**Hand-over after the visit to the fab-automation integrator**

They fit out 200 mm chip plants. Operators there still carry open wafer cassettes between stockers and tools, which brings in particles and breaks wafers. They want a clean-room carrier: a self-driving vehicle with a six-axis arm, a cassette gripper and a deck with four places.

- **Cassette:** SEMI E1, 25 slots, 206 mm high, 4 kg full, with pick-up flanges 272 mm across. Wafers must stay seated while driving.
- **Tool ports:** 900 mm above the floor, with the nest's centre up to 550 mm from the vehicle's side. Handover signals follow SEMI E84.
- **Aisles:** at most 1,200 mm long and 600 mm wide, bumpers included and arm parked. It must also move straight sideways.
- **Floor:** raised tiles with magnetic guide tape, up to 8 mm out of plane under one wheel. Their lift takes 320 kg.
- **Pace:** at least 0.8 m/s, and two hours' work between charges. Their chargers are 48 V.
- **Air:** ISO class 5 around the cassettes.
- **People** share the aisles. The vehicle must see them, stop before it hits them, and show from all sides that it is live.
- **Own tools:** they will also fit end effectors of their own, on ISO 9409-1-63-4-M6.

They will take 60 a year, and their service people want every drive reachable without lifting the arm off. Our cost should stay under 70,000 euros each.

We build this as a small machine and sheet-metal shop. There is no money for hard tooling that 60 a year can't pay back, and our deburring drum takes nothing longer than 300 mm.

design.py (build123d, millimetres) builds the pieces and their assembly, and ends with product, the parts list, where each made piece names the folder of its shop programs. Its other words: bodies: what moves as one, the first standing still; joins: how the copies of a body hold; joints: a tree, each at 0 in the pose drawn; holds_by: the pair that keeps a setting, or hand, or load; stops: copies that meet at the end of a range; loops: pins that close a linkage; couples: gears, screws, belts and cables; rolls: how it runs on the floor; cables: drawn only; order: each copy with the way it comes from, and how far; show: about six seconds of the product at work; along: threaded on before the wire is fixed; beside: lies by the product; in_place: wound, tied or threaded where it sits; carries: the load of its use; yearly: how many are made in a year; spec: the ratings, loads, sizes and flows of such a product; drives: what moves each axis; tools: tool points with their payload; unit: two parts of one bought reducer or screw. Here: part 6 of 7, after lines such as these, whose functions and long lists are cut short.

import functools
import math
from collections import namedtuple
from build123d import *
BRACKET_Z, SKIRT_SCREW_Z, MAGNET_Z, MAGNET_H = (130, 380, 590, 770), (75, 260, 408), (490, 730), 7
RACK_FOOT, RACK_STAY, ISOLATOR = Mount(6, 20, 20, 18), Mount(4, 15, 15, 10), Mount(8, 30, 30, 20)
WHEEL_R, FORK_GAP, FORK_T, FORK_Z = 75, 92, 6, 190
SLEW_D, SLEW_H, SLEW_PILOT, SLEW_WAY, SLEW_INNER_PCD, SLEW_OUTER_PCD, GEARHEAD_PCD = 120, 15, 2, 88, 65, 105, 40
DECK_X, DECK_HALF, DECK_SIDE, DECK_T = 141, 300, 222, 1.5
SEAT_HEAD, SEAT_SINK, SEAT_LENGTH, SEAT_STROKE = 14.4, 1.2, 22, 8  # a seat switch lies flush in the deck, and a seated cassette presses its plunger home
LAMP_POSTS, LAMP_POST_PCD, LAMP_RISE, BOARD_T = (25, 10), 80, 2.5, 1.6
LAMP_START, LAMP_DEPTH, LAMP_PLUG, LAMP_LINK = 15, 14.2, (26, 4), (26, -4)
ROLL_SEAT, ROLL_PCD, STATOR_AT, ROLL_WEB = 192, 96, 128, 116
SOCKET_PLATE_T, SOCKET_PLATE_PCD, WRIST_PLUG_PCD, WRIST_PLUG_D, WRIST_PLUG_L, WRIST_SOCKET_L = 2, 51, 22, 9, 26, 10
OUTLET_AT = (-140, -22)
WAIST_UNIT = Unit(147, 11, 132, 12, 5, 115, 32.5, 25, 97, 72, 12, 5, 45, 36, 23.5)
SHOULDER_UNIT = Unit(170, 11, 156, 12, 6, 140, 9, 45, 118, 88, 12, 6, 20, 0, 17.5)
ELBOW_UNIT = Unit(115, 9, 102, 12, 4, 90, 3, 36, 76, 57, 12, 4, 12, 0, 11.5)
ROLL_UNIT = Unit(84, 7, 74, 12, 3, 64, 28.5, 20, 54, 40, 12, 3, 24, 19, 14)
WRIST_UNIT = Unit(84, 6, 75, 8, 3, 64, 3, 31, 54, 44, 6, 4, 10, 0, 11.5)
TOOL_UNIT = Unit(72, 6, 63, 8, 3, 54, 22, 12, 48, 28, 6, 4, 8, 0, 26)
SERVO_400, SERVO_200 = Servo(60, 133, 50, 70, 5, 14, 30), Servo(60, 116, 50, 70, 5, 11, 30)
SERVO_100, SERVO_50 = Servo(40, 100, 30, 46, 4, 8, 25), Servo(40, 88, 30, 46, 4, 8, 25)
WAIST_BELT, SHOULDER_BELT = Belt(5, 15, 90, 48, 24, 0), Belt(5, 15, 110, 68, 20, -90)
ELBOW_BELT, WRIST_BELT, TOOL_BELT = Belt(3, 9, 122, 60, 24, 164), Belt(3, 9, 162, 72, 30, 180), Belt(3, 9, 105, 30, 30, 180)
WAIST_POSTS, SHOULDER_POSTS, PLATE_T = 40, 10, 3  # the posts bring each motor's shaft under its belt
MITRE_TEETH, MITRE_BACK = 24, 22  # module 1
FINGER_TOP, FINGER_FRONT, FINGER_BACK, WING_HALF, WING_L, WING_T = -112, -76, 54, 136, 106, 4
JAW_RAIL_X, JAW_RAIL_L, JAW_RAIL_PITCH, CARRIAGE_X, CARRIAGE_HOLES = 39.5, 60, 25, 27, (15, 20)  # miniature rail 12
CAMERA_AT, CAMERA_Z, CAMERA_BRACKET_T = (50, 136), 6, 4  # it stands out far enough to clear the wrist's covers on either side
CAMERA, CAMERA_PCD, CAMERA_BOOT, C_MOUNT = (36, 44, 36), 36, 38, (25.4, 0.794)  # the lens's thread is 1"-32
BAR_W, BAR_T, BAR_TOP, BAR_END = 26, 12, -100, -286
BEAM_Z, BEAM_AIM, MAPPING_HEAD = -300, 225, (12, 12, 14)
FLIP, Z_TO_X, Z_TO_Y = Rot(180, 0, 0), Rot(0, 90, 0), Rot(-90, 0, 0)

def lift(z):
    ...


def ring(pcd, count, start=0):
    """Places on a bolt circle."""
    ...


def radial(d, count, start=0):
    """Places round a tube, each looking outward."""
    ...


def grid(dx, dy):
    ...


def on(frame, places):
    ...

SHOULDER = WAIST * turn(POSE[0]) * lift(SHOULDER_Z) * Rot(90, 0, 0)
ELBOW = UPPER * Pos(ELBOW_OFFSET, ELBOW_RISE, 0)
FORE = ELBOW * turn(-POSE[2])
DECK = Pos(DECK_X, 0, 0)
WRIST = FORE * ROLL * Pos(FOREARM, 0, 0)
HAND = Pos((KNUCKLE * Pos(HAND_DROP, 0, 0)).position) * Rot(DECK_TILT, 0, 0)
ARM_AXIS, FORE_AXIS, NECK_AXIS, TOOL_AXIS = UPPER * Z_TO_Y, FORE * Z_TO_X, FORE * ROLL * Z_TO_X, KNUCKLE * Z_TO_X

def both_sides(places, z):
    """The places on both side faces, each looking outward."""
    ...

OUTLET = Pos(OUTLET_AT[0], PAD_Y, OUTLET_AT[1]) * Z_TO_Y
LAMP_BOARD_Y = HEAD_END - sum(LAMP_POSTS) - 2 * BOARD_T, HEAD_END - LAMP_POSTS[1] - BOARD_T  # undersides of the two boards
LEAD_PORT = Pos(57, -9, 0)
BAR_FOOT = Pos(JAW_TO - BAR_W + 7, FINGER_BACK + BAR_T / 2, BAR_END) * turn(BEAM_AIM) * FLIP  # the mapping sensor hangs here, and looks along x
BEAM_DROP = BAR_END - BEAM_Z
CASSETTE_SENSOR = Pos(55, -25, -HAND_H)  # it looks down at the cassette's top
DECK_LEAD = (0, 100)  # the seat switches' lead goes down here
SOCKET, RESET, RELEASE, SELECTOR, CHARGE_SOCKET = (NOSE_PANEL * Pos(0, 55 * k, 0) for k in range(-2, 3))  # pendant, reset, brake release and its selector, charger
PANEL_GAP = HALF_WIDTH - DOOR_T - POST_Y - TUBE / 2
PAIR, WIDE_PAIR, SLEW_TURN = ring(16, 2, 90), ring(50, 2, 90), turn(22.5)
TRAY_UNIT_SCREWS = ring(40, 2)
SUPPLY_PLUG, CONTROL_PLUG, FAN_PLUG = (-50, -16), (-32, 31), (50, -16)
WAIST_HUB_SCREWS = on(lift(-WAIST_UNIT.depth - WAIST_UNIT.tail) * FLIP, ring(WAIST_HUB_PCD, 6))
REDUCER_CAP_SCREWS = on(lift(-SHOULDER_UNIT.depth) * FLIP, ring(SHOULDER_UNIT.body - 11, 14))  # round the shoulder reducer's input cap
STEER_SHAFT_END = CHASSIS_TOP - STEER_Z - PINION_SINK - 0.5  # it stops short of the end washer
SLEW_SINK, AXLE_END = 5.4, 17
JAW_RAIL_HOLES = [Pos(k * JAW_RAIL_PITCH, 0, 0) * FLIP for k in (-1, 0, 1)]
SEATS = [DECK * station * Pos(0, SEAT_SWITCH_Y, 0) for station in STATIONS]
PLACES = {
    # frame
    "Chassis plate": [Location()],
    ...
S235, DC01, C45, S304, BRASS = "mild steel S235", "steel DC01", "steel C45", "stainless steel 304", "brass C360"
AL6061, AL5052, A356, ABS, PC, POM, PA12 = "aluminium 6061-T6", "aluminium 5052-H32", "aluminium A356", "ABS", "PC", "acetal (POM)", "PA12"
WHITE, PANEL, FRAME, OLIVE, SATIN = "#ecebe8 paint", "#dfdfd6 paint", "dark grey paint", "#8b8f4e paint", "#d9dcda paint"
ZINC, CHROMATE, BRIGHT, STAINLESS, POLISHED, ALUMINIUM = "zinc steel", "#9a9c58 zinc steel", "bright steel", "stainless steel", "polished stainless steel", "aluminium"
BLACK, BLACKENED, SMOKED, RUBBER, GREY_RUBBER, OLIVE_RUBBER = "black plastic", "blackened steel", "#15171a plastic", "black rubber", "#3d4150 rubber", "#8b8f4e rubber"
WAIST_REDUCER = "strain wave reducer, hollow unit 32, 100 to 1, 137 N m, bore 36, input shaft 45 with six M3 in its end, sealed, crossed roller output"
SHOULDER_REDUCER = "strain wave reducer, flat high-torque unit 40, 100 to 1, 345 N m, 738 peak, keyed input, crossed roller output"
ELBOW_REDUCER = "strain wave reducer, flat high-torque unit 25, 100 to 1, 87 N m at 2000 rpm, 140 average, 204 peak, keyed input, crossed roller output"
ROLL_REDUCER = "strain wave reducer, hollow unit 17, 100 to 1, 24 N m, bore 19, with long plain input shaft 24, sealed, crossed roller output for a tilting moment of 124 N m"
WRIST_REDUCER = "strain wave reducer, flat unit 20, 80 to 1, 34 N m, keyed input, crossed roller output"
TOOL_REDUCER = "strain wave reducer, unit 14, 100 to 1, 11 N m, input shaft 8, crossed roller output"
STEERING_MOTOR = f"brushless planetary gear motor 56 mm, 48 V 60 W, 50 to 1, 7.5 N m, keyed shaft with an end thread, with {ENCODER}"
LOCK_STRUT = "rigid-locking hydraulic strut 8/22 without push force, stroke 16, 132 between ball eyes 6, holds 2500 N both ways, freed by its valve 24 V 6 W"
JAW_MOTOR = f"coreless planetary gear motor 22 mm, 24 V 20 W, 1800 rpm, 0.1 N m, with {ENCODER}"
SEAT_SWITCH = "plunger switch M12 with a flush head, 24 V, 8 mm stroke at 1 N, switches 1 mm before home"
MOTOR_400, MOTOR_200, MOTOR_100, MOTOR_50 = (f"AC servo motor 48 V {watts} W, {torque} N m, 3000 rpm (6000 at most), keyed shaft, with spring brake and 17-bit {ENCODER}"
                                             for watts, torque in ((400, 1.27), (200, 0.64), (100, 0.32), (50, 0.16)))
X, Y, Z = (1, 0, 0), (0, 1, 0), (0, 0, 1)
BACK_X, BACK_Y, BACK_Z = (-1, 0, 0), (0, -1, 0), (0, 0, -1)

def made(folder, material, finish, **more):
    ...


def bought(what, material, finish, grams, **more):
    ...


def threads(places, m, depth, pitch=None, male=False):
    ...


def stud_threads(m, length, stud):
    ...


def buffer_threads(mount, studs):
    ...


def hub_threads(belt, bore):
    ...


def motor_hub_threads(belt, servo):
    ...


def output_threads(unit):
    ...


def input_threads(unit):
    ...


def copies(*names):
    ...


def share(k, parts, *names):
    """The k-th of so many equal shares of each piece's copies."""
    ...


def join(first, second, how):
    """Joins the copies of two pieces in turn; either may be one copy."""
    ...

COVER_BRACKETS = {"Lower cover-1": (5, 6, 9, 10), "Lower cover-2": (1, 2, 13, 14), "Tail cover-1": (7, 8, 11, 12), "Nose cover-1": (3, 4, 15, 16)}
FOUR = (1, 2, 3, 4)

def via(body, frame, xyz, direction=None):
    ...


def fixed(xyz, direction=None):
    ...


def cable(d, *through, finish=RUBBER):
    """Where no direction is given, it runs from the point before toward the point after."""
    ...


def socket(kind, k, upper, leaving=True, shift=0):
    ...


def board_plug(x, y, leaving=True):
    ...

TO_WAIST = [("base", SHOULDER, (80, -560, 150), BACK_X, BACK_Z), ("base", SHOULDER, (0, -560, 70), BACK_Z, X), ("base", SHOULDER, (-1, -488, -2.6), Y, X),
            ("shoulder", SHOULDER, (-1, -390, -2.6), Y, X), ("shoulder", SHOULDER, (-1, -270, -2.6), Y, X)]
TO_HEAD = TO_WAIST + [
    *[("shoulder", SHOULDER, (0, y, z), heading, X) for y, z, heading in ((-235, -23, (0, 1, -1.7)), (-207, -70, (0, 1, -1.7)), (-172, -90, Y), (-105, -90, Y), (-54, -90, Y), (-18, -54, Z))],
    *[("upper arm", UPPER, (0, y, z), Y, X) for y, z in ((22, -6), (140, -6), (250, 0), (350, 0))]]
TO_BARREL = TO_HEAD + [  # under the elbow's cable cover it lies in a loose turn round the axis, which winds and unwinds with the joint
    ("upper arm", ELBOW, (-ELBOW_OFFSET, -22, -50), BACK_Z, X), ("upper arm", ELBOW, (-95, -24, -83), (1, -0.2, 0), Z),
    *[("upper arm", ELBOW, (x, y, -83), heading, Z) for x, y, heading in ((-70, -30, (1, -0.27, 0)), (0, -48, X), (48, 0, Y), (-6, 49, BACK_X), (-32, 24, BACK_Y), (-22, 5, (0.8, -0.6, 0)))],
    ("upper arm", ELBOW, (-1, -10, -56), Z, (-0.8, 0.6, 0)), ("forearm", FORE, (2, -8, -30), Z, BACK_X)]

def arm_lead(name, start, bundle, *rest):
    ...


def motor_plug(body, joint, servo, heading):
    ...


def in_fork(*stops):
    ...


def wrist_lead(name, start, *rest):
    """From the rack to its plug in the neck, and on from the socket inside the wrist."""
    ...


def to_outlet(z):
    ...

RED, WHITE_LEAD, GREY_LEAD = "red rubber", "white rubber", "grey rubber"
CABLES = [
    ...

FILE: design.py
    *[cable(3, via("base", place, (0, 0, -SEAT_LENGTH), BACK_Z), via("base", DECK, (0.6 * (place.position.X - DECK_X), 0.7 * place.position.Y + 10, 908)),
            via("base", DECK, (DECK_LEAD[0] + 4 * (k % 2) - 2, DECK_LEAD[1] + 4 * (k // 2) - 2, 884), BACK_Z), fixed((DECK_X, 110, 830)), fixed((165, 160, 760)), socket("controller", 1, True, False, 9))
      for k, place in enumerate(SEATS)],
    cable(8, via("base", SOCKET, (0, 0, 25), Z), fixed((-560, -135, 620)), fixed((-590, -190, 300)), fixed((-600, -200, 70)), fixed((-545, -200, 5), X), fixed((-495, -200, 5), X), finish="dark grey rubber"),
    # the arm
    cable(7, socket("amplifier", 0, False, True, 8), fixed((-125, -150, 630)), via("base", PLACES["Waist motor"][0], (0, -30, -160)), via("base", PLACES["Waist motor"][0], (0, 0, -SERVO_200.length), Z)),
    arm_lead("J2", [socket("amplifier", 0, False, True, -6), fixed((-130, -185, 640), BACK_X)], TO_WAIST, via("shoulder", SHOULDER, (33, -231, -10), (1, 0.7, -0.3)), via("shoulder", SHOULDER, (64, -194, -30), (0, 1, -0.4)),
             motor_plug("shoulder", "Shoulder", SERVO_400, BACK_Y)),
    arm_lead("J3", [socket("amplifier", 1, False, True, 6), fixed((-60, -190, 650), BACK_X)], TO_HEAD, via("upper arm", ELBOW, (-152, -32, -4), (-1, 1.3, -0.6)), via("upper arm", ELBOW, (-173, 6, -28), (0, 1, -0.4)),
             motor_plug("upper arm", "Elbow", SERVO_200, BACK_Y)),
    arm_lead("J4", [socket("amplifier", 1, False, True, -6), fixed((-55, -180, 632), BACK_X)], TO_BARREL, via("forearm", FORE, (-4, -5, 11), Z)),
    cable(6, via("forearm", FORE, (15, 0, 20), X), via("forearm", FORE, (60, 0, 20), X), via("forearm", FORE, (86, 0, 25), X), via("forearm", FORE, (STATOR_AT, 0, 25), X)),
    *wrist_lead("J5", [socket("amplifier", 2, False, True, 6), fixed((20, -200, 645), BACK_X)], *in_fork(((-185, -6, 0), X))),
    *wrist_lead("J6", [socket("amplifier", 2, False, True, -6), fixed((20, -192, 636), BACK_X)], *in_fork(((-197, 11, 10), None), ((-166, 28, 14), X), ((-140, 31, 14), X), ((-116, 20, 14), (1, -1, 0)))),
    *wrist_lead("camera", [socket("vision", 0, True, True, 8), fixed((-100, -130, 590))], *in_fork(((-222, -4, -4), None)), *to_outlet(OUTLET_AT[1] - 2.4)),
    *wrist_lead("gripper", [socket("jaw driver", 0, True, True, 8), fixed((-130, 60, 410)), fixed((-150, -110, 560))], *to_outlet(OUTLET_AT[1] + 2.4)),
    arm_lead("lamp", [board_plug(CONTROL_PLUG[0] + 6, CONTROL_PLUG[1]), fixed((60, -170, 590))], TO_HEAD[:-1],
             *[via("upper arm", ARM_AXIS, *stop) for stop in (((-5, 9, 335), Z), ((10, 16, 354), X), ((*LAMP_PLUG, 335), BACK_Z), ((*LAMP_PLUG, LAMP_BOARD_Y[1] + BOARD_T), BACK_Z))]),
    cable(3, via("upper arm", ARM_AXIS, (*LAMP_LINK, LAMP_BOARD_Y[1]), BACK_Z), via("upper arm", ARM_AXIS, (*LAMP_PLUG, LAMP_BOARD_Y[0] + BOARD_T), BACK_Z)),
    *[cable(4, via("upper arm", ELBOW, (x, 3, 50), BACK_Y), via("upper arm", ELBOW, (x - 4, -18, 70)), via("upper arm", ELBOW, (x - 26, -47, 76)), via("upper arm", ELBOW, (-156, y, 76), BACK_X),
            via("upper arm", ELBOW, (-173, -43, 76), Y), finish=WHITE_LEAD) for x, y in ((-104, -59), (-112, -57))],  # the elbow brake's leads
    # the outside lead is held at its two plugs alone; the free turn behind the fork pays out as the wrist bends and turns
    cable(6, *[via("wrist fork", WRIST * OUTLET, *stop) for stop in (((-96, 0, 16), BACK_X), ((-118, 20, 24), Y), ((-96, 44, 8), (1, 0.3, -0.4)))],
          *in_fork(((-165, 38, -85), (1, -0.6, -0.1)), ((-128, -6, -86), BACK_Y), ((-168, -46, -88), BACK_X), ((-208, -6, -92), Y), ((-168, 30, -98), (1, 0.25, 0.05)), ((-100, 44, -90), (1, 0.3, 0))),
          via("gripper", HAND, (22, 128, 138)), via("gripper", HAND, (*CAMERA_AT, CAMERA_Z + CAMERA[2] + CAMERA_BOOT), BACK_Z)),
    cable(4, *[via("gripper", HAND, *stop) for stop in (((CAMERA_AT[0], CAMERA_AT[1] - CAMERA[1] / 2, CAMERA_Z + 5), BACK_Y), ((51, 80, CAMERA_Z + 3), BACK_Y), ((54, 40, 13), None), ((57, 6, 21), BACK_Y),
                                                        (tuple((LEAD_PORT * lift(6)).position), BACK_Z), (tuple((LEAD_PORT * lift(-10)).position), BACK_Z), ((40, -14, -24), BACK_X),
                                                        ((10, -22, -24), BACK_X), ((-25, -24, -26), BACK_X), ((-50, -11, -32), (-1, 1, 0)))], finish=WHITE_LEAD),
    cable(2.5, via("gripper", HAND * CASSETTE_SENSOR, (0, 0, 22), Z), via("gripper", HAND, (48, -27, -42)), via("gripper", HAND, (10, -28, -28), BACK_X),
          via("gripper", HAND, (-25, -29, -29), BACK_X), via("gripper", HAND, (-50, -11, -32), (-1, 1, 0))),  # it joins the gripper lead in the motor's plug
    cable(2.5, via("right jaw", HAND * BAR_FOOT, (0, MAPPING_HEAD[1] / 2, BEAM_DROP), Y), *[via("right jaw", HAND, (x, FINGER_BACK + BAR_T + y, z), Z) for x, y, z in ((130, 5, BAR_END), (140, 2, -240), (140, 2, BAR_TOP - 20))],
          *[via("gripper", HAND, *stop) for stop in (((112, 62, -72), BACK_X), ((58, 52, -98), BACK_X), ((26, 46, -50), Z), ((27, 56, 8), None), ((36, 88, CAMERA_Z + 6), None),
                                                    ((CAMERA_AT[0] - 10, CAMERA_AT[1] - CAMERA[1] / 2, CAMERA_Z + 5), Y))]),  # its wave behind the body takes up the jaw's stroke
]

product = {
    "name": "Clean-room wafer carrier vehicle with a six-axis arm",
    "yearly": 60,
    "pieces": {
        "Chassis plate": made("chassis", S235, FRAME),
        "Post": made("post", S235, FRAME),
        "Leg": made("leg", S235, FRAME),
        "Top rail": made("top_rail", S235, FRAME),
        "Cross rail": made("cross_rail", S235, FRAME),
        "Arm plate": made("arm_plate", S235, FRAME),
        "Deck stud": made("deck_stud", S235, FRAME),
        "Strut stud": made("strut_stud", S235, FRAME),
        "Floor panel": made("floor_panel", AL5052, ALUMINIUM),
        "Floor seal": bought("self-adhesive hollow sealing strip 16 x 8, 2850 long", "rubber EPDM", RUBBER, 140),
        "Obstacle scanner": bought("infrared obstacle scanner 24 V 3 W, on its stalk", "ABS", BLACK, 260, threads=threads(on(FLIP, PAIR), 5, 12)),
        "Scanner screw": {"bought": "ISO10642 M5x16", "finish": STAINLESS},
        "Safety scanner": bought("safety laser scanner 24 V 5 W, PL d, two outputs, 270 degrees, switched fields to 5 m, 70 ms, with its mount", "aluminium and plastic", "yellow plastic", 1000, threads=threads(on(FLIP, WIDE_PAIR), 5, 12)),
        "Safety scanner screw": {"bought": "ISO4762 M5x16", "finish": STAINLESS},
        "Guide sensor": bought("magnetic floor guide sensor 24 V 1 W, on its stalk", "aluminium", BLACK, 450, threads=threads(on(FLIP, PAIR), 5, 12)),
        "Earthing brush": bought("carbon-fibre earthing brush, on its stalk", "aluminium", BLACK, 160, threads=threads(on(FLIP, PAIR), 5, 12)),
        "Stalk screw": {"bought": "ISO4762 M5x16", "finish": STAINLESS},
        "Guide lead bush": bought("push-in cable bush for a 12 mm hole, bore 5", "rubber NBR", RUBBER, 1),
        "Battery lead bush": bought("push-in cable bush for a 14 mm hole, bore 9", "rubber NBR", RUBBER, 1.5),
        "Exhaust filter": bought("HEPA filter H13, 230 x 130 x 50, pleated, 60 m3/h at 220 Pa", "PP", "white plastic", 300),
        "Exhaust fan": bought("centrifugal fan 24 V 25 W, 60 m3/h at 300 Pa, on a hood 230 x 130", "PBT", BLACK, 450),
        "Fan screw": {"bought": "ISO4762 M5x60", "finish": STAINLESS},
        "Rocker": made("rocker", AL6061, ALUMINIUM),
        "Rocker bush": bought("wrapped flanged bush 16 x 18 x 12, flange 24, PTFE lined", "steel", BRIGHT, 7),
        "Rocker trunnion": made("rocker_trunnion", C45, BLACKENED),
        "Trunnion screw": {"bought": "ISO4762 M6x16", "finish": BLACKENED},
        "Motor collar": made("motor_collar", "rubber EPDM", RUBBER),
        "Wheel lead bush": bought("push-in cable bush for a 30 mm hole, bore 24, 8 long", "rubber NBR", RUBBER, 4),
        "Lock strut": bought(LOCK_STRUT, "steel", BLACKENED, 250),
        "Lock strut rod": bought(LOCK_STRUT, "steel", BRIGHT, 58),
        "Lock strut ball": bought(LOCK_STRUT, "bearing steel", BRIGHT, 5),
        "Strut screw": {"bought": "ISO4762 M6x20", "finish": BLACKENED},
        "Steering bearing outer ring": bought("bolted crossed roller bearing 55 x 120 x 15, static 29.5 kN", "bearing steel", BRIGHT, 620),
        "Steering bearing inner ring": bought("bolted crossed roller bearing 55 x 120 x 15, static 29.5 kN", "bearing steel", BRIGHT, 380, threads=threads(on(lift(SLEW_H), ring(SLEW_INNER_PCD, 8)), 5, SLEW_H)),
        "Steering bearing screw": {"bought": "ISO4762 M5x16", "finish": BLACKENED},
        "Tail bearing screw": {"bought": "ISO4762 M5x20", "finish": BLACKENED},
        "Steering stop screw": {"bought": "ISO4762 M5x12", "finish": BLACKENED},
        "Steering motor": bought(STEERING_MOTOR, "steel", BLACK, 1500, threads=threads(ring(GEARHEAD_PCD, 4, 45), 5, 10)),
        "Steering motor shaft": bought(STEERING_MOTOR, "steel", BRIGHT, 47, threads=threads([lift(STEER_SHAFT_END)], 5, 12.5)),
        "Steering motor screw": {"bought": "ISO4762 M5x16", "finish": STAINLESS},
        "Steering pinion": made("steering_pinion", C45, BLACKENED),
        "Pinion washer": {"bought": "large washer ISO 7093 M5", "finish": BLACKENED},
        "Pinion screw": {"bought": "ISO7380 M5x12", "finish": BLACKENED},
        "Steering gear": made("steering_gear", C45, BLACKENED),
        "Gear guard": made("gear_guard", PA12, BLACK),
        "Guard screw": {"bought": "ISO7380 M4x10", "finish": STAINLESS},
        "Wheel fork": made("wheel_fork", S235, ZINC),
        "Short wheel fork": made("short_wheel_fork", S235, ZINC),
        "Fork screw": {"bought": "ISO4762 M5x40", "finish": BLACKENED},
        "Wheel drive": bought("hub motor 48 V 300 W in a wheel 150 x 50, planetary 24 to 1, 15 N m, brake, encoder, urethane tyre", "steel", BRIGHT, 3400, threads=threads(both_sides([Location()], FORK_GAP / 2 + FORK_T + AXLE_END), 12, AXLE_END + 0.5, male=True)),
        "Wheel": bought("hub motor 48 V 300 W in a wheel 150 x 50, planetary 24 to 1, 15 N m, brake, encoder, urethane tyre", "polyurethane on steel", "dark grey rubber", 2600),
        "Axle nut": bought("serrated flange nut M12, class 8, zinc plated, DIN 6923", "steel, class 8", ZINC, 22.3, threads=threads([lift(12)], 12, 12)),  # its flange bridges the fork's slot; tightened to 45 N m
        "Battery cradle": made("battery_cradle", S235, ZINC),
        "Cradle screw": {"bought": "ISO7380 M8x12", "finish": STAINLESS},
        "Battery tray": made("battery_tray", DC01, ZINC),
        "Battery": bought("sealed lead-acid battery 12 V 40 Ah, 197 x 165 x 170, with terminal caps", "ABS", "dark grey plastic", 14200),
        "Battery stop": made("battery_stop", POM, BLACK),
        "Main fuse": bought("covered fuse holder with 80 A 58 V fuse", "PA6", BLACK, 90, threads=threads(on(FLIP, TRAY_UNIT_SCREWS), 4, 8)),
        "Battery plug": bought("keyed battery connector, both halves, 2 poles 80 A, 16 mm2, touch-safe", "PC", "blue plastic", 90, threads=threads(on(FLIP, TRAY_UNIT_SCREWS), 4, 8)),
        "Tray unit screw": {"bought": "ISO7380 M4x8", "finish": STAINLESS},
        "Cradle nut": {"bought": "CLINCH M6"},
        "Battery lock washer": {"bought": "large washer ISO 7093 M6", "finish": STAINLESS},
        "Battery lock screw": {"bought": "ISO4762 M6x35", "finish": STAINLESS},
        "Rack foot": bought("rubber buffer mount 20 x 20 M6, two studs 18 mm", "steel and rubber", RUBBER, 22, threads=buffer_threads(RACK_FOOT, 2)),
        "Rack stay": bought("rubber buffer mount 15 x 15 M4, two studs 10 mm", "steel and rubber", RUBBER, 8, threads=buffer_threads(RACK_STAY, 2)),
        "Rack": made("rack", AL5052, ALUMINIUM),
        "Rack grommet": bought("push-in cable bush for a 30 mm hole, bore 24", "rubber NBR", RUBBER, 3),
        "Rack foot nut": {"bought": "ISO7040 M6"},
        "Rack stay nut": {"bought": "ISO10511 M4"},
        "Servo amplifier": bought("two-axis servo amplifier 48 V, 2 x 15 A, 45 A peak, with a 24 V logic supply, brake outputs, 5 V for the encoders and two-channel speed outputs", "aluminium and plastic", "grey plastic", 1400),
        "Jaw driver": bought("servo driver 24 V 1 A, with a separate 24 V logic supply and fieldbus", "aluminium and plastic", "grey plastic", 150),
        "Controller": bought("motion controller 24 V 25 W with fieldbus and I/O, for the arm or the vehicle", "aluminium and plastic", "grey plastic", 1500),
        "Vision unit": bought("vision processor 24 V 10 W", "aluminium and plastic", "grey plastic", 500),
        "Converter": bought("DC-DC converter 48 V to 24 V 10 A, cuts out at 42 V", "aluminium and plastic", "grey plastic", 700),
        "Radio modem": bought("radio modem 24 V 3 W", "aluminium and plastic", "grey plastic", 250),
        "Safety relay": bought("configurable safety relay 24 V, 16 two-channel inputs, safe speed and standstill monitor, field switching, monitored reset, three pairs of force-guided contacts 6 A with check-back", "aluminium and plastic", "grey plastic", 350),
        "Brake release unit": bought("brake release unit, 18 to 60 V in, 24 V 2 A out, ten outputs with diodes", "aluminium and plastic", "grey plastic", 200),
        "Contactor": bought("DC contactor 48 V 80 A, 24 V coil, with mirror contact and precharge resistor", "aluminium and plastic", "grey plastic", 450),
        "Branch fuse": bought("fuse block, four separate ways, with 1.25 A, 3 A, 10 A and 20 A 58 V fuses", "aluminium and plastic", "grey plastic", 120),
        "Isolator": bought("battery isolator switch 100 A", "aluminium and plastic", "grey plastic", 300),
        "Unit screw": {"bought": "ISO7380 M4x8", "finish": STAINLESS},
        "Board standoff": bought("male-female hexagon standoff M3 x 10 + 6", "brass", BRIGHT, 2, threads=stud_threads(3, 10, 6)),
        "Power board": made("power_board", "FR4", "green plastic"),
        "Board screw": {"bought": "ISO7380 M3x6", "finish": STAINLESS},
        "Top shell": made("top_shell", ABS, WHITE),
        "Nose cap": made("nose_cap", PA12, "#8cc0e6 paint"),
        "Stop legend": bought("emergency stop legend plate 60", "PVC", "#f0a830 plastic", 2),
        "Stop button": bought("short-body emergency stop button 22 mm, 38 mushroom, 22 deep, two NC contacts 24 V 3 A", "PC", "#d01820 plastic", 45, threads=threads([lift(-2)], 22, 18, 1, True)),
        "Stop button nut": bought("panel nut M22 x 1", "brass", BRIGHT, 9, threads=threads([lift(4)], 22, 4, 1)),
        "Aerial": bought("rod aerial 2.4 GHz, M10 foot", "TPE", BLACK, 25, threads=threads([lift(-2)], 10, 12, 1, True)),
        "Aerial nut": bought("panel nut M10 x 1", "brass", BRIGHT, 2, threads=threads([lift(4)], 10, 4, 1)),
        "Corner lamp": bought("red LED signal lamp, dome 18 x 18, M10 foot, 24 V 20 mA", "PC", "#c4001c clear", 8, threads=threads([lift(-2)], 10, 12, 1, True)),
        "Corner lamp nut": bought("panel nut M10 x 1", "brass", BRIGHT, 2, threads=threads([lift(4)], 10, 4, 1)),
        "Tail cover": made("tail_cover", ABS, WHITE),
        "Nose cover": made("nose_cover", ABS, WHITE),
        "Lower cover": made("lower_cover", ABS, WHITE),
        "Cover bracket": made("cover_bracket", DC01, ZINC),
        "Bracket screw": {"bought": "ISO7380 M4x8", "finish": STAINLESS},
        "Window bezel": made("window_bezel", PA12, WHITE),
        "Window glass": made("window_glass", PC, SMOKED),
        "Optical port": bought("optical handover port (SEMI E84) 24 V 2 W", "ABS", BLACK, 80),
        "Corner pane": made("corner_pane", PC, SMOKED),
        "Pane trim": bought("self-adhesive edge trim 7 x 3.5, 560 long", "rubber EPDM", "#8e9294 rubber", 10),
        "Service socket": bought("circular connector M20 with its plug, 14 poles 24 V 2 A, for the pendant with its stop button and enabling switch", "zinc", BLACK, 60, threads=threads([lift(-2)], 20, 14, 1, True)),
        "Charge socket": bought("circular socket M20 with cap, 58 V 20 A, two poles and two pilot contacts", "zinc", BLACK, 45, threads=threads([lift(-2)], 20, 14, 1, True)),
        "Socket nut": bought("panel nut M20 x 1", "brass", BRIGHT, 7, threads=threads([lift(4)], 20, 4, 1)),
        "Reset button": bought("lit push button 22 mm, one NO contact 24 V 3 A", "PC", "blue plastic", 35, threads=threads([lift(-2)], 22, 18, 1, True)),
        "Release button": bought("push button 22 mm, spring return, two NO contacts 24 V 3 A", "PC", "yellow plastic", 35, threads=threads([lift(-2)], 22, 18, 1, True)),
        "Release selector": bought("rotary switch 22 mm, 8 positions, 24 V 2 A", "PC", BLACK, 50, threads=threads([lift(-2)], 22, 18, 1, True)),
        "Button nut": bought("panel nut M22 x 1", "brass", BRIGHT, 9, threads=threads([lift(4)], 22, 4, 1)),
        "Skirt standoff": bought("male-female hexagon standoff M3 x 25 + 6", "steel", BRIGHT, 5, threads=stud_threads(3, PANEL_GAP, 6)),
        "Bumper rail": made("bumper_rail", S235, ZINC),
        "Bumper rail screw": {"bought": "ISO4762 M5x10", "finish": STAINLESS},
        "Bumper grommet": bought("rubber grommet for a 10 mm hole, 10 x 5, 2 mm panel", "rubber", RUBBER, 0.9),
        "Skirt": made("skirt", AL5052, PANEL),
        "Skirt screw": {"bought": "ISO10642 M3x8", "finish": PANEL},
        "Magnet standoff": bought("male-female hexagon standoff M4 x 18 + 8", "brass", BRIGHT, 6, threads=stud_threads(4, PANEL_GAP - MAGNET_H, 8)),
        "Door magnet": bought("pot magnet 25 x 7 with M4 stud, 40 N", "steel", BRIGHT, 20, threads=threads([lift(0)], 4, 7, male=True)),
        "Door switch": bought("inductive safety switch 26 x 40, 24 V, two channels, sees steel at 5 mm", "PBT", "yellow plastic", 45),
        "Door switch screw": {"bought": "ISO4762 M4x16", "finish": STAINLESS},
        "Door": made("door", DC01, PANEL),
        "Finger cup": made("finger_cup", PA12, PANEL),
        "End bumper": bought("pressure-sensitive safety edge 30 x 12, 870 long, two channels, 6 mm of overtravel", "rubber EPDM", GREY_RUBBER, 300),

        "Side bumper": bought("pressure-sensitive safety edge 30 x 12, 592 long, two channels, 6 mm of overtravel", "rubber EPDM", GREY_RUBBER, 200),
        "Deck pan": made("deck_pan", S304, POLISHED),
        "Deck grommet": bought("rubber grommet for a 16 mm hole, 16 x 12, 1.5 mm panel", "rubber", RUBBER, 1.3),
        "Deck isolator": bought("rubber buffer mount 30 x 30 M8, stud 20 mm and tapped hole", "steel and rubber", RUBBER, 52, threads=buffer_threads(ISOLATOR, 1)),
        "Deck rail": made("deck_rail", S304, POLISHED),
        "Isolator screw": {"bought": "ISO7380 M8x10", "finish": STAINLESS},
        "Deck": made("deck", S304, STAINLESS),
        "Deck rib": made("deck_rib", S304, STAINLESS),
        "Leg stop": made("leg_stop", POM, "white plastic"),
        "Rail screw": {"bought": "ISO7380 M4x16", "finish": STAINLESS},
        "Rail washer": {"bought": "ISO7089 M4", "finish": STAINLESS},
        "Rail nut": {"bought": "ISO10511 M4", "finish": STAINLESS},
        "Right guide": made("right_guide", PA12, "white plastic"),
        "Left guide": made("left_guide", PA12, "white plastic"),
        "Guide screw": {"bought": "TAPPING 3.9x9.5"},
        "Seat switch": bought(SEAT_SWITCH, "stainless steel", STAINLESS, 12, threads=threads([lift(-DECK_T)], 12, SEAT_LENGTH - DECK_T, 1, True)),
        "Seat plunger": bought(SEAT_SWITCH, "acetal", "white plastic", 1.4),
        "Seat switch nut": bought("panel nut M12 x 1", "brass", BRIGHT, 3, threads=threads([lift(4)], 12, 4, 1)),
        "Pedestal": made("pedestal", AL6061, "grey paint"),
        "Pedestal screw": {"bought": "ISO4762 M10x30", "finish": STAINLESS},
        "Waist reducer": bought(WAIST_REDUCER, "alloy steel", OLIVE, 3139),
        "Waist reducer output": bought(WAIST_REDUCER, "bearing steel", BRIGHT, 1090, threads=output_threads(WAIST_UNIT)),
        "Waist reducer input": bought(WAIST_REDUCER, "alloy steel", BRIGHT, 330, threads=threads(WAIST_HUB_SCREWS, 3, 7)),
        "Waist flange screw": {"bought": "ISO4762 M5x20", "finish": STAINLESS},
        "Waist stop": made("waist_stop", C45, BLACKENED),
        "Waist stop screw": {"bought": "ISO10642 M5x25", "finish": BLACKENED},
        "Seal ring": made("seal_ring", AL6061, WHITE),
        "Waist seal": bought("shaft seal 140 x 156 x 7, FKM", "rubber FKM", RUBBER, 35),
        "Seal ring screw": {"bought": "ISO10642 M3x12", "finish": STAINLESS},
        "Waist pulley": bought("flanged toothed pulley HTD 5M, 48 teeth, 15 mm belt, stepped bore 45 and 35, with six bolt holes", "aluminium", ALUMINIUM, 170),
        "Waist hub screw": {"bought": "ISO4762 M3x10", "finish": BLACKENED},
        "Waist standoff": bought("male-female hexagon standoff M4 x 40 + 8", "steel", BRIGHT, 13, threads=stud_threads(4, WAIST_POSTS, 8)),
        "Waist motor": bought(MOTOR_200, "aluminium and steel", BLACK, 1305, threads=threads(ring(SERVO_200.pcd, 4, 45), SERVO_200.m, 9)),
        "Waist motor shaft": bought(MOTOR_200, "steel", BRIGHT, 45),
        "Waist motor plate": made("waist_motor_plate", S235, ZINC),
        "Waist motor screw": {"bought": "ISO7380 M5x10", "finish": STAINLESS},
        "Waist plate screw": {"bought": "ISO4762 M4x10", "finish": STAINLESS},
        "Waist motor pulley": bought("flanged toothed pulley HTD 5M, 24 teeth, 15 mm belt, keyed bore 11", "aluminium", ALUMINIUM, 35, threads=motor_hub_threads(WAIST_BELT, SERVO_200)),
        "Waist pulley screw": {"bought": "ISO4026 M4x5", "finish": STAINLESS},
        "Waist belt": bought("timing belt HTD 5M, 15 wide, 450 long", "rubber", RUBBER, 23),
        "Shoulder housing": made("shoulder_housing", A356, WHITE),
        "Waist wear sleeve": bought("thin-wall wear sleeve for a 140 shaft, 18 wide, hardened and plunge-ground Ra 0.4", "stainless steel", BRIGHT, 17),
        "Waist stop pin": bought("hardened dowel pin 8 m6 x 28", "steel", BRIGHT, 11),
        "Waist output screw": {"bought": "ISO4762 M5x20", "finish": BLACKENED},
        "Waist liner": made("waist_liner", PA12, BLACK),
        "Access cover": made("access_cover", AL5052, WHITE),
        "Shoulder reducer": bought(SHOULDER_REDUCER, "alloy steel", OLIVE, 3744, threads=threads(REDUCER_CAP_SCREWS, 3, 8)),
        "Shoulder reducer output": bought(SHOULDER_REDUCER, "bearing steel", BRIGHT, 1300, threads=output_threads(SHOULDER_UNIT)),
        "Shoulder reducer input": bought(SHOULDER_REDUCER, "alloy steel", BRIGHT, 85, threads=input_threads(SHOULDER_UNIT)),
        "Shoulder flange screw": {"bought": "ISO4762 M6x20", "finish": STAINLESS},
        "Reducer cap screw": {"bought": "ISO7380 M3x6", "finish": STAINLESS},
        "Shoulder output screw": {"bought": "ISO4762 M6x16", "finish": BLACKENED},
        "Shoulder seal": bought("shaft seal 140 x 156 x 7, FKM", "rubber FKM", RUBBER, 28),
        "Shoulder pulley": bought("flanged toothed pulley HTD 5M, 68 teeth, 15 mm belt, keyed bore 20", "aluminium", ALUMINIUM, 440),
        "Shoulder end washer": {"bought": "large washer ISO 7093 M8", "finish": BLACKENED},
        "Shoulder end screw": {"bought": "ISO7380 M8x16", "finish": BLACKENED},
        "Shoulder standoff": bought("male-female hexagon standoff M4 x 10 + 8, 8 across", "steel", BRIGHT, 4, threads=stud_threads(4, SHOULDER_POSTS, 8)),
        "Shoulder motor": bought(MOTOR_400, "aluminium and steel", BLACK, 1630, threads=threads(ring(SERVO_400.pcd, 4, 45), SERVO_400.m, 9)),
        "Shoulder motor shaft": bought(MOTOR_400, "steel", BRIGHT, 70),
        "Shoulder motor plate": made("large_motor_plate", S235, CHROMATE),
        "Shoulder motor screw": {"bought": "ISO7380 M5x10", "finish": STAINLESS},
        "Shoulder plate screw": {"bought": "ISO4762 M4x8", "finish": STAINLESS},
        "Shoulder motor pulley": bought("flanged toothed pulley HTD 5M, 20 teeth, 15 mm belt, keyed bore 14", "aluminium", ALUMINIUM, 35, threads=motor_hub_threads(SHOULDER_BELT, SERVO_400)),
        "Shoulder pulley screw": {"bought": "ISO4026 M4x5", "finish": STAINLESS},
        "Shoulder belt": bought("timing belt HTD 5M, 15 wide, 550 long", "rubber", RUBBER, 28),
        "Shoulder gasket": made("shoulder_gasket", "foam", OLIVE_RUBBER),
        "Shoulder belt cover": made("shoulder_belt_cover", ABS, WHITE),
        "Shoulder cable cover": made("shoulder_cable_cover", ABS, WHITE),
        "Shoulder cover screw": {"bought": "ISO7380 M3x8", "finish": STAINLESS},
        "Shoulder sleeve": made("shoulder_sleeve", C45, BLACKENED),
        "Shoulder bearing inner ring": bought("thin section bearing 100 x 125 x 13, radial, sealed", "bearing steel", BRIGHT, 140),
        "Shoulder bearing outer ring": bought("thin section bearing 100 x 125 x 13, radial, sealed", "bearing steel", BRIGHT, 170),
        "Shoulder sleeve screw": {"bought": "ISO7380 M4x10", "finish": STAINLESS},
        "Shoulder clip": bought("harness clip 25 x 25 with a tie, adhesive foot", "PA6", BLACK, 2),
        "Shoulder hub": made("shoulder_hub", A356, WHITE),
        "Arm tube": made("arm_tube", AL6061, WHITE),
        "Arm screw": {"bought": "ISO10642 M5x16", "finish": STAINLESS},
        "Lamp lens": made("lamp_lens", "acrylic", "#c4001c clear"),
        "Elbow head": made("elbow_head", A356, WHITE),
        "Head screw": {"bought": "ISO10642 M5x16", "finish": WHITE},
        "Arm dowel": {"bought": "ISO2338 5x12", "finish": STAINLESS},
        "Lamp board": made("lamp_board", "FR4", "white plastic"),
        "Upper lamp standoff": bought("male-female hexagon standoff M3 x 10 + 6", "brass", BRIGHT, 2, threads=stud_threads(3, LAMP_POSTS[1], 6)),
        "Lower lamp standoff": bought("male-female hexagon standoff M3 x 25 + 6", "brass", BRIGHT, 5, threads=stud_threads(3, LAMP_POSTS[0], 6)),
        "Lamp board screw": {"bought": "ISO7380 M3x6", "finish": STAINLESS},
        "Lamp": bought("red LED 5 mm, 2 V 20 mA, leads bent square", "epoxy", "#ffd8d8 plastic", 0.3),
        "Elbow reducer": bought(ELBOW_REDUCER, "alloy steel", OLIVE, 1368),
        "Elbow reducer output": bought(ELBOW_REDUCER, "bearing steel", BRIGHT, 475, threads=output_threads(ELBOW_UNIT)),
        "Elbow reducer input": bought(ELBOW_REDUCER, "alloy steel", BRIGHT, 22, threads=input_threads(ELBOW_UNIT)),
        "Elbow flange screw": {"bought": "ISO4762 M4x16", "finish": STAINLESS},
        "Elbow output screw": {"bought": "ISO4762 M4x14", "finish": BLACKENED},
        "Elbow seal": bought("shaft seal 90 x 105 x 7, FKM", "rubber FKM", RUBBER, 18),
        "Elbow pulley": bought("flanged toothed pulley HTD 3M, 60 teeth, 9 mm belt, keyed bore 12", "aluminium", ALUMINIUM, 80),
        "Elbow end washer": {"bought": "large washer ISO 7093 M5", "finish": BLACKENED},
        "Elbow end screw": {"bought": "ISO7380 M5x12", "finish": BLACKENED},
        "Elbow motor": bought(MOTOR_200, "aluminium and steel", BLACK, 1305, threads=threads(ring(SERVO_200.pcd, 4, 45), SERVO_200.m, 9)),
        "Elbow motor shaft": bought(MOTOR_200, "steel", BRIGHT, 45),
        "Elbow motor plate": made("elbow_motor_plate", S235, ZINC),
        "Elbow motor screw": {"bought": "ISO7380 M5x10", "finish": STAINLESS},
        "Elbow plate screw": {"bought": "ISO4762 M4x10", "finish": STAINLESS},
        "Elbow motor pulley": bought("flanged toothed pulley HTD 3M, 24 teeth, 9 mm belt, keyed bore 11", "aluminium", ALUMINIUM, 35, threads=motor_hub_threads(ELBOW_BELT, SERVO_200)),
        "Elbow pulley screw": {"bought": "ISO4026 M4x5", "finish": STAINLESS},
        "Elbow belt": bought("timing belt HTD 3M, 9 wide, 366 long", "rubber", RUBBER, 7),
        "Elbow gasket": made("elbow_gasket", "foam", OLIVE_RUBBER),
        "Elbow belt cover": made("elbow_belt_cover", ABS, WHITE),
        "Elbow cable cover": made("elbow_cable_cover", ABS, WHITE),
        "Elbow cover screw": {"bought": "ISO7380 M3x8", "finish": STAINLESS},
        "Elbow sleeve": made("elbow_sleeve", C45, BLACKENED),
        "Elbow bearing inner ring": bought("thin section bearing 60 x 78 x 10, radial, sealed", "bearing steel", BRIGHT, 45),
        "Elbow bearing outer ring": bought("thin section bearing 60 x 78 x 10, radial, sealed", "bearing steel", BRIGHT, 55),
        "Elbow sleeve screw": {"bought": "ISO7380 M4x10", "finish": STAINLESS},
        "Elbow clip": bought("harness clip 25 x 25 with a tie, adhesive foot", "PA6", BLACK, 2),
        "Brake plug": bought("keyed plug of the elbow brake's lead, 2 poles 24 V 1 A, adhesive foot", "PA6", BLACK, 20),
        "Elbow barrel": made("elbow_barrel", A356, WHITE),
        "Forearm harness plug": bought("keyed plug of the roll motor's lead, both halves, 14 poles 5 A at 3 mm pitch, adhesive foot", "PA6", BLACK, 15),
        "Roll housing": made("roll_housing", AL6061, ALUMINIUM),
        "Roll housing screw": {"bought": "ISO4762 M4x20", "finish": STAINLESS},
        "Roll reducer": bought(ROLL_REDUCER, "alloy steel", OLIVE, 720),
        "Roll reducer output": bought(ROLL_REDUCER, "bearing steel", BRIGHT, 250, threads=output_threads(ROLL_UNIT)),
        "Roll reducer input": bought(ROLL_REDUCER, "alloy steel", BRIGHT, 80),
        "Roll flange screw": {"bought": "ISO4762 M3x12", "finish": STAINLESS},
        "Roll stop": made("roll_stop", C45, BLACKENED),
        "Roll stop screw": {"bought": "ISO4762 M3x16", "finish": BLACKENED},
        "Roll shaft": made("roll_shaft", C45, BRIGHT),
        "Roll shaft screw": {"bought": "ISO4026 M4x6", "finish": STAINLESS},
        "Roll stator": bought("frameless torque motor 60 x 10, bore 33, 48 V 100 W, 0.5 N m, Hall sensors", "steel and copper", "copper", 150),
        "Roll rotor": bought("frameless torque motor 60 x 10, bore 33, 48 V 100 W, 0.5 N m, Hall sensors", "steel", BRIGHT, 40),
        "Roll bearing inner ring": bought("deep groove ball bearing 25 x 37 x 7, sealed", "bearing steel", BRIGHT, 10),
        "Roll bearing outer ring": bought("deep groove ball bearing 25 x 37 x 7, sealed", "bearing steel", BRIGHT, 12),
        "Roll brake": bought("spring-applied hollow brake 0.8 N m, 24 V 6 W, bore 25", "steel", BLACKENED, 260),
        "Roll brake hub": bought("spring-applied hollow brake 0.8 N m, 24 V 6 W, bore 25", "steel", BRIGHT, 40),
        "Roll brake screw": {"bought": "ISO4762 M3x30", "finish": STAINLESS},
        "Roll encoder": bought("absolute ring encoder 17 bit, multi-turn, 5 V, bore 25", "PBT", "green plastic", 12),
        "Roll encoder ring": bought("absolute ring encoder 17 bit, multi-turn, 5 V, bore 25", "steel", BRIGHT, 20),
        "Liner support": made("liner_support", PA12, BLACK),
        "Forearm sleeve": made("forearm_sleeve", PA12, WHITE),
        "Forearm sleeve screw": {"bought": "ISO10642 M3x8", "finish": WHITE},
        "Forearm neck": made("forearm_neck", AL6061, WHITE),
        "Roll stop pin": bought("hardened dowel pin 5 m6 x 16", "steel", BRIGHT, 2.5),
        "Roll output screw": {"bought": "ISO4762 M3x12", "finish": BLACKENED},
        "Roll liner": made("roll_liner", S304, STAINLESS),
        "Wrist fork": made("wrist_fork", A356, WHITE),
        "Socket plate": made("socket_plate", AL5052, ALUMINIUM),
        "Socket plate screw": {"bought": "ISO7380 M3x8", "finish": STAINLESS},
        "Wrist plug": bought("push-pull connector M9 with its plug, 9 across, in four keyings, screened, 60 V, 3 poles 5 A and 9 poles 1 A", "brass", BRIGHT, 14, threads=threads([lift(-1)], WRIST_PLUG_D, 9, 0.5, True)),
        "Wrist plug nut": bought("panel nut M9 x 0.5", "brass", BRIGHT, 0.7, threads=threads([lift(2)], WRIST_PLUG_D, 2, 0.5)),
        "Neck screw": {"bought": "ISO10642 M4x10", "finish": STAINLESS},
        "Neck dowel": {"bought": "ISO2338 4x8", "finish": STAINLESS},
        "Wrist buffer": made("wrist_buffer", "TPU", "#8a3c22 rubber"),
        "Buffer pin": bought("hardened dowel pin 4 m6 x 24", "steel", BRIGHT, 2.4),
        "Wrist reducer": bought(WRIST_REDUCER, "alloy steel", OLIVE, 540),
        "Wrist reducer output": bought(WRIST_REDUCER, "bearing steel", BRIGHT, 188, threads=output_threads(WRIST_UNIT)),
        "Wrist reducer input": bought(WRIST_REDUCER, "alloy steel", BRIGHT, 15, threads=input_threads(WRIST_UNIT)),
        "Wrist flange screw": {"bought": "ISO4762 M3x10", "finish": STAINLESS},
        "Wrist output screw": {"bought": "ISO4762 M4x12", "finish": BLACKENED},
        "Wrist seal": bought("shaft seal 64 x 72 x 5, FKM", "rubber FKM", RUBBER, 13),
        "Wrist pulley": bought("flanged toothed pulley HTD 3M, 72 teeth, 9 mm belt, keyed bore 10", "aluminium", ALUMINIUM, 115),
        "Wrist end washer": {"bought": "large washer ISO 7093 M4", "finish": BLACKENED},
        "Wrist end screw": {"bought": "ISO7380 M4x10", "finish": BLACKENED},
        "Wrist motor": bought(MOTOR_100, "aluminium and steel", BLACK, 629, threads=threads(ring(SERVO_100.pcd, 4, 45), SERVO_100.m, 9)),
        "Wrist motor shaft": bought(MOTOR_100, "steel", BRIGHT, 21),
        "Wrist motor plate": made("small_motor_plate", S235, CHROMATE),
        "Wrist motor screw": {"bought": "ISO7380 M4x10", "finish": STAINLESS},
        "Wrist plate screw": {"bought": "ISO4762 M3x8", "finish": STAINLESS},
        "Wrist motor pulley": bought("flanged toothed pulley HTD 3M, 30 teeth, 9 mm belt, keyed bore 8", "aluminium", ALUMINIUM, 22, threads=motor_hub_threads(WRIST_BELT, SERVO_100)),
        "Wrist pulley screw": {"bought": "ISO4026 M4x6", "finish": STAINLESS},
        "Wrist belt": bought("timing belt HTD 3M, 9 wide, 486 long", "rubber", RUBBER, 9),
        "Wrist gasket": made("wrist_gasket", "foam", OLIVE_RUBBER),
        "Wrist belt cover": made("wrist_belt_cover", ABS, WHITE),
        "Wrist cable cover": made("wrist_cable_cover", ABS, WHITE),
        "Wrist cover screw": {"bought": "ISO7380 M3x8", "finish": STAINLESS},
        "Cable outlet": made("cable_outlet", PA12, WHITE),
        "Outlet bush": bought("cable bush for a 16 mm hole, bore 12", "rubber NBR", RUBBER, 1),
        "Outlet screw": {"bought": "ISO7380 M3x10", "finish": STAINLESS},
        "Outlet plug": bought("circular connector M12 with its plug, 17 poles, 24 V 1.5 A", "zinc", BLACK, 45, threads=threads([lift(0)], 12, 9, 1, True)),
        "Outlet nut": bought("panel nut M12 x 1", "brass", BRIGHT, 2, threads=threads([lift(4)], 12, 4, 1)),
        "Wrist knuckle": made("wrist_knuckle", A356, WHITE),
        "Mitre carrier": made("mitre_carrier", C45, BLACKENED),
        "Carrier screw": {"bought": "ISO4762 M3x12", "finish": STAINLESS},
        "Wrist bearing inner ring": bought("thin section bearing 50 x 65 x 7, radial, sealed", "bearing steel", BRIGHT, 23),
        "Wrist bearing outer ring": bought("thin section bearing 50 x 65 x 7, radial, sealed", "bearing steel", BRIGHT, 29),
        "Cross shaft": made("cross_shaft", C45, BRIGHT),
        "Cross bearing inner ring": bought("deep groove ball bearing 8 x 16 x 5, shielded", "bearing steel", BRIGHT, 2),
        "Cross bearing outer ring": bought("deep groove ball bearing 8 x 16 x 5, shielded", "bearing steel", BRIGHT, 2),
        "Mitre gear": bought("mitre gear module 1, 24 teeth, bore 8, hardened", "steel", BRIGHT, 18, threads=threads([lift(MITRE_BACK - 4) * radial(16, 1)[0]], 3, 4)),
        "Mitre screw": {"bought": "ISO4026 M3x4", "finish": STAINLESS},
        "Cross pulley": bought("flanged toothed pulley HTD 3M, 30 teeth, 9 mm belt, bore 8", "aluminium", ALUMINIUM, 22, threads=hub_threads(TOOL_BELT, 8)),
        "Cross pulley screw": {"bought": "ISO4026 M4x6", "finish": STAINLESS},
        "Tool motor": bought(MOTOR_50, "aluminium and steel", BLACK, 499, threads=threads(ring(SERVO_50.pcd, 4, 45), SERVO_50.m, 9)),
        "Tool motor shaft": bought(MOTOR_50, "steel", BRIGHT, 21),
        "Tool motor plate": made("small_motor_plate", S235, CHROMATE),
        "Tool motor screw": {"bought": "ISO7380 M4x10", "finish": STAINLESS},
        "Tool plate screw": {"bought": "ISO4762 M3x8", "finish": STAINLESS},
        "Tool motor pulley": bought("flanged toothed pulley HTD 3M, 30 teeth, 9 mm belt, keyed bore 8", "aluminium", ALUMINIUM, 22, threads=motor_hub_threads(TOOL_BELT, SERVO_50)),
        "Tool pulley screw": {"bought": "ISO4026 M4x6", "finish": STAINLESS},
        "Tool belt": bought("timing belt HTD 3M, 9 wide, 315 long", "rubber", RUBBER, 6),
        "Tool reducer": bought(TOOL_REDUCER, "alloy steel", OLIVE, 374),
        "Tool reducer output": bought(TOOL_REDUCER, "bearing steel", BRIGHT, 130, threads=output_threads(TOOL_UNIT)),
        "Tool reducer input": bought(TOOL_REDUCER, "alloy steel", BRIGHT, 22),
        "Tool flange screw": {"bought": "ISO4762 M3x12", "finish": STAINLESS},
        "Tool flange": made("tool_flange", S304, POLISHED),
        "Tool output screw": {"bought": "ISO10642 M4x10", "finish": BLACKENED},
        "Tool dowel": bought("hardened dowel pin 6 m6 x 14", "steel", BRIGHT, 3.1),
        "Gripper top": made("gripper_top", AL6061, SATIN),
        "Gripper mount screw": {"bought": "ISO4762 M6x16", "finish": STAINLESS},
        "Gripper body": made("gripper_body", AL6061, SATIN),
        "Gripper top screw": {"bought": "ISO7380 M4x16", "finish": STAINLESS},
        "Gripper cover": made("gripper_cover", AL5052, SATIN),
        "Gripper cover screw": {"bought": "ISO4762 M3x10", "finish": BLACKENED},
        "Rod bush": bought("wrapped bush 20 x 23 x 10, PTFE lined", "steel", BRIGHT, 8),
        "Jaw rail": bought("miniature profile rail 12, 60 long, tapped M4 from below, with its standard carriage", "stainless steel", BRIGHT, 36, threads=threads(JAW_RAIL_HOLES, 4, 8)),
        "Jaw carriage": bought("miniature profile rail 12, 60 long, tapped M4 from below, with its standard carriage", "stainless steel", BRIGHT, 34, threads=threads(on(lift(13), grid(*CARRIAGE_HOLES)), 3, 3.5)),
        "Jaw rail screw": {"bought": "ISO10642 M4x12", "finish": STAINLESS},
        "Screw wall": made("screw_wall", AL6061, ALUMINIUM),
        "Wall screw": {"bought": "ISO10642 M4x12", "finish": STAINLESS},
        "Jaw motor": bought(JAW_MOTOR, "steel", BRIGHT, 110, threads=threads(ring(17, 2, 90), 3, 6)),
        "Jaw motor shaft": bought(JAW_MOTOR, "steel", BRIGHT, 3),
        "Jaw motor screw": {"bought": "ISO10642 M3x12", "finish": STAINLESS},
        "Jaw pinion": made("jaw_pinion", BRASS, "brass"),
        "Jaw pinion screw": {"bought": "ISO4026 M3x4", "finish": STAINLESS},
        "Jaw screw": bought("lead screw set Tr8 x 2, right and left hand, with two bronze nuts", "stainless steel", BRIGHT, 36),
        "Jaw nut": bought("lead screw set Tr8 x 2, right and left hand, with two bronze nuts", "bronze", "brass", 12),
        "Jaw bearing inner ring": bought("deep groove ball bearing 8 x 16 x 5, shielded", "bearing steel", BRIGHT, 2),
        "Jaw bearing outer ring": bought("deep groove ball bearing 8 x 16 x 5, shielded", "bearing steel", BRIGHT, 2),
        "Jaw gear": made("jaw_gear", BRASS, "brass"),
        "Jaw gear screw": {"bought": "ISO4026 M3x4", "finish": STAINLESS},
        "Jaw slider": made("jaw_slider", AL6061, ALUMINIUM),
        "Slider screw": {"bought": "ISO4762 M3x35", "finish": STAINLESS},
        "Jaw rod": made("jaw_rod", "stainless steel 303", BRIGHT),
        "Rod screw": {"bought": "ISO4026 M4x5", "finish": STAINLESS},
        "Rod pin": {"bought": "ISO2338 4x12", "finish": STAINLESS},
        "Jaw pin": {"bought": "ISO2338 3x10", "finish": STAINLESS},
        "Bellows": bought("silicone bellows 52 across, 34 to 54 long", "silicone", "#eeeadc rubber", 12),
        "Right jaw": made("jaw", AL6061, ALUMINIUM),
        "Left jaw": made("left_jaw", AL6061, ALUMINIUM),
        "Jaw bolt": {"bought": "ISO4762 M6x35", "finish": STAINLESS},
        "Right finger": made("finger", POM, "white plastic"),
        "Left finger": made("left_finger", POM, "white plastic"),
        "Finger screw": {"bought": "ISO10642 M4x16", "finish": STAINLESS},
        "Sensor bar": made("sensor_bar", AL6061, ALUMINIUM),
        "Sensor bar screw": {"bought": "ISO7380 M3x16", "finish": STAINLESS},
        "Mapping sensor": bought("laser wafer mapping sensor, side view, on an M5 stud, 24 V, 150 mm", "zinc", BLACK, 12, threads=threads([lift(5)], 5, 14, male=True)),
        "Mapping sensor nut": {"bought": "ISO4032 M5", "finish": BLACKENED},
        "Camera bracket": made("camera_bracket", AL5052, SATIN),
        "Camera bracket screw": {"bought": "ISO7380 M4x10", "finish": STAINLESS},
        "Camera": bought("industrial camera, C-mount, 24 V 3 W, with pass-through sockets for the gripper and its sensors", "aluminium", BLACK, 90,
                         threads=threads(on(FLIP, ring(CAMERA_PCD, 2, 90)), 3, 7) + threads([FLIP], C_MOUNT[0], 5, C_MOUNT[1])),
        "Camera lens": bought("C-mount camera lens, focal length 25", "aluminium", BLACK, 70, threads=threads([lift(0)], C_MOUNT[0], 4, C_MOUNT[1], True)),
        "Camera screw": {"bought": "ISO7380 M3x10", "finish": STAINLESS},
        "Gripper plug": bought("blanking plug M12 x 1.5", "PA6", BLACK, 2, threads=threads([lift(0)], 12, 8, 1.5, True)),
        "Gripper gland": bought("cable gland M12 x 1.5, low", "PA6", "white plastic", 5, threads=threads([lift(0)], 12, 8, 1.5, True)),
        "Cassette sensor": bought("photoelectric sensor M8 with background suppression, 24 V, 50 mm", "stainless steel", BRIGHT, 6, threads=threads([lift(22)], 8, 22, 1, True)),
        "Cassette sensor nut": bought("panel nut M8 x 1", "brass", BRIGHT, 3, threads=threads([lift(4)], 8, 4, 1)),
        "Cassette": bought("wafer cassette 200 mm, 25 slots, SEMI E1", "PP", "#eceedd plastic", 900, prop=True),
    },
    "bodies": {
        "base": copies("Chassis plate"),
        "rocker": copies("Rocker", "Rocker bush", "Tail bearing screw") + share(1, 2, "Steering bearing outer ring", "Steering motor", "Steering motor screw", "Gear guard", "Guard screw")
            + share(0, 2, "Lock strut ball", "Strut screw"),
        "strut": copies("Lock strut"),
        "strut rod": copies("Lock strut rod"),
        **{f"steer {k}": share(k - 1, 4, "Steering bearing inner ring", "Steering stop screw", "Steering gear", "Fork screw", "Wheel drive", "Axle nut")
            + copies("Wheel fork", "Short wheel fork")[2 * k - 2:2 * k] for k in FOUR},
        **{f"pinion {k}": share(k - 1, 4, "Steering motor shaft", "Steering pinion", "Pinion washer", "Pinion screw") for k in FOUR},
        **{f"wheel {k}": share(k - 1, 4, "Wheel") for k in FOUR},
        "shoulder": copies("Waist reducer output", "Shoulder housing", "Waist wear sleeve", "Waist stop pin", "Shoulder standoff", "Waist output screw", "Waist liner", "Access cover", "Shoulder reducer", "Shoulder flange screw", "Shoulder motor", "Shoulder motor plate",
            "Shoulder motor screw", "Shoulder plate screw", "Shoulder belt", "Shoulder gasket", "Shoulder cable cover", "Shoulder cover screw", "Shoulder sleeve",
            "Shoulder bearing inner ring", "Shoulder sleeve screw", "Shoulder clip", "Reducer cap screw"),
        "waist input": copies("Waist reducer input", "Waist pulley", "Waist hub screw"),
        "waist motor": copies("Waist motor shaft", "Waist motor pulley", "Waist pulley screw"),
        "upper arm": copies("Shoulder reducer output", "Shoulder output screw", "Shoulder seal", "Shoulder bearing outer ring", "Shoulder hub", "Arm tube", "Arm screw", "Lamp lens", "Elbow head",
            "Head screw", "Arm dowel", "Lamp board", "Upper lamp standoff", "Lower lamp standoff", "Lamp board screw", "Lamp", "Elbow reducer", "Elbow flange screw", "Elbow motor",
            "Elbow motor plate", "Elbow motor screw", "Elbow plate screw", "Elbow belt", "Elbow gasket", "Elbow cable cover", "Elbow cover screw", "Elbow sleeve",
            "Elbow bearing inner ring", "Elbow sleeve screw", "Elbow clip", "Brake plug"),
        "shoulder input": copies("Shoulder reducer input", "Shoulder pulley", "Shoulder end washer", "Shoulder end screw"),
        "shoulder motor": copies("Shoulder motor shaft", "Shoulder motor pulley", "Shoulder pulley screw"),
        "forearm": copies("Elbow reducer output", "Elbow output screw", "Elbow seal", "Elbow bearing outer ring", "Elbow barrel", "Forearm harness plug", "Roll housing", "Roll housing screw",
            "Roll reducer", "Roll flange screw", "Roll stop", "Roll stop screw", "Roll stator", "Roll bearing outer ring", "Roll brake", "Roll brake screw", "Roll encoder", "Liner support", "Forearm sleeve", "Forearm sleeve screw"),
        "elbow input": copies("Elbow reducer input", "Elbow pulley", "Elbow end washer", "Elbow end screw"),
        "elbow motor": copies("Elbow motor shaft", "Elbow motor pulley", "Elbow pulley screw"),
        "wrist fork": copies("Roll reducer output", "Forearm neck", "Roll stop pin", "Roll output screw", "Roll liner", "Wrist fork", "Neck screw", "Neck dowel", "Wrist buffer", "Buffer pin", "Wrist reducer", "Wrist flange screw",
            "Wrist motor", "Wrist motor plate", "Wrist motor screw", "Wrist plate screw", "Wrist belt", "Wrist gasket", "Wrist cable cover", "Wrist cover screw", "Cable outlet",
            "Outlet bush", "Outlet screw", "Outlet plug", "Outlet nut", "Wrist bearing outer ring", "Tool motor", "Tool motor plate", "Tool motor screw", "Tool plate screw",
            "Tool belt", "Socket plate", "Socket plate screw", "Wrist plug", "Wrist plug nut"),
        "roll input": copies("Roll reducer input", "Roll shaft", "Roll shaft screw", "Roll rotor", "Roll bearing inner ring", "Roll brake hub", "Roll encoder ring"),
        "knuckle": copies("Wrist reducer output", "Wrist output screw", "Wrist seal", "Wrist knuckle", "Mitre carrier", "Carrier screw", "Wrist bearing inner ring", "Cross bearing outer ring",
            "Tool reducer", "Tool flange screw"),
        "wrist input": copies("Wrist reducer input", "Wrist pulley", "Wrist end washer", "Wrist end screw"),
        "wrist motor": copies("Wrist motor shaft", "Wrist motor pulley", "Wrist pulley screw"),
        "cross shaft": copies("Cross shaft", "Cross bearing inner ring", "Cross pulley", "Cross pulley screw") + share(0, 2, "Mitre gear", "Mitre screw"),
        "tool input": copies("Tool reducer input") + share(1, 2, "Mitre gear", "Mitre screw"),
        "tool motor": copies("Tool motor shaft", "Tool motor pulley", "Tool pulley screw"),
        "gripper": copies("Tool reducer output", "Tool flange", "Tool output screw", "Tool dowel", "Gripper top", "Gripper mount screw", "Gripper body", "Gripper top screw", "Gripper cover",
            "Gripper cover screw", "Rod bush", "Jaw rail", "Jaw rail screw", "Screw wall", "Wall screw", "Jaw motor", "Jaw motor screw", "Jaw bearing outer ring", "Bellows",
            "Camera bracket", "Camera bracket screw", "Camera", "Camera screw", "Camera lens", "Gripper plug", "Gripper gland", "Cassette sensor", "Cassette sensor nut"),
        "right jaw": copies("Right jaw", "Right finger", "Sensor bar", "Sensor bar screw", "Mapping sensor", "Mapping sensor nut") + share(0, 2, "Jaw carriage", "Jaw nut", "Jaw slider", "Slider screw", "Jaw rod", "Rod screw", "Rod pin", "Jaw pin", "Jaw bolt", "Finger screw"),
        "left jaw": copies("Left jaw", "Left finger") + share(1, 2, "Jaw carriage", "Jaw nut", "Jaw slider", "Slider screw", "Jaw rod", "Rod screw", "Rod pin", "Jaw pin", "Jaw bolt", "Finger screw"),
        "jaw motor": copies("Jaw motor shaft", "Jaw pinion", "Jaw pinion screw"),
        "jaw screw": copies("Jaw screw", "Jaw bearing inner ring", "Jaw gear", "Jaw gear screw"),
        "cassette": copies("Cassette"),
    },
    "beside": copies("Shoulder belt cover", "Elbow belt cover", "Wrist belt cover"),
    "joins": [
        *join("Post", "Chassis plate", "weld"), *join("Leg", "Chassis plate", "weld"), *join("Post", "Top rail", "weld"), *join("Strut stud", "Leg-3", "weld"),  # MIG fillets
        *[[piece, rail, "weld"] for piece in copies("Cross rail", "Arm plate") for rail in copies("Top rail")],
        *[[f"Deck stud-{k}", f"Top rail-{2 - k % 2}", "weld"] for k in (1, 2, 3, 4)], *join("Deck rib", "Deck", "weld"),  # TIG stitches under the deck
        *join("Battery", "Battery tray", "rests"), *join("Cradle nut", "Battery cradle", "press"), *join("Nose cap", "Top shell", "glue"),
        *[[f"Cover bracket-{k}", cover, "glue"] for cover, brackets in COVER_BRACKETS.items() for k in brackets],
        *[[f"Window bezel-{k}", "Tail cover-1" if k < 3 else "Nose cover-1", "glue"] for k in (1, 2, 3, 4)],  # epoxy on the flange, and white polyurethane adhesive in the gap
        *join("Window glass", "Window bezel", "glue"), *join("Optical port", "Window bezel", "glue"), *join("Corner pane", "Lower cover", "glue"), *join("Pane trim", "Lower cover", "glue"),
        *join("Floor panel", "Chassis plate", "glue"), *join("Floor seal", "Chassis plate", "glue"), *join("Finger cup", "Door", "glue"),
        *join("End bumper", "Lower cover", "glue"), *join("Side bumper", "Skirt", "glue"), *join("Door magnet", "Door", "magnet"),
        *join("Waist seal", "Seal ring", "press"), *join("Shoulder seal", "Shoulder hub", "press"), *join("Elbow seal", "Elbow barrel", "press"), *join("Wrist seal", "Wrist knuckle", "press"),
        *join("Waist liner", "Shoulder housing", "glue"), *join("Roll liner", "Forearm neck", "glue"), *join("Liner support", "Roll housing", "glue"),
        *join("Access cover", "Shoulder housing", "glue"),  # polyurethane sealant, which a knife cuts for service
        # the links' spigots, and bearings, rotors and stators, are bonded with a retaining compound that lets go when it is warmed; the spigots' screws are a second hold
        *join("Shoulder hub", "Arm tube", "glue"), *join("Elbow head", "Arm tube", "glue"), *join("Wrist fork", "Forearm neck", "glue"),
        *join("Arm dowel-1", "Shoulder hub", "press"), *join("Arm dowel-2", "Elbow head", "press"), *join("Neck dowel", "Wrist fork", "press"),
        *join("Waist stop pin", "Shoulder housing", "press"), *join("Roll stop pin", "Forearm neck", "press"),
        *join("Shoulder bearing inner ring", "Shoulder sleeve", "press"), *join("Shoulder bearing outer ring", "Shoulder hub", "glue"),
        *join("Elbow bearing inner ring", "Elbow sleeve", "press"), *join("Elbow bearing outer ring", "Elbow barrel", "glue"),
        *join("Wrist bearing inner ring", "Mitre carrier", "press"), *join("Wrist bearing outer ring", "Wrist fork", "glue"),
        *join("Cross bearing inner ring", "Cross shaft", "glue"), *join("Cross bearing outer ring", "Mitre carrier", "glue"),
        *join("Roll bearing inner ring", "Roll shaft", "press"), *join("Roll bearing outer ring", "Roll housing", "glue"),
        *join("Roll stator", "Roll housing", "glue"), *join("Roll rotor", "Roll shaft", "glue"), *join("Roll brake hub", "Roll shaft", "glue"),
        *join("Roll encoder ring", "Roll shaft", "glue"), *join("Roll encoder", "Roll brake", "glue"),
        *join("Lamp", "Lamp board", "solder"), *join("Lamp lens", "Arm tube", "glue"), *join("Buffer pin", "Wrist fork", "press"),
        *join("Shoulder clip", "Shoulder housing", "glue"), *join("Elbow clip", "Elbow head", "glue"),
        *join("Forearm harness plug", "Elbow barrel", "glue"), *join("Brake plug", "Elbow head", "glue"),
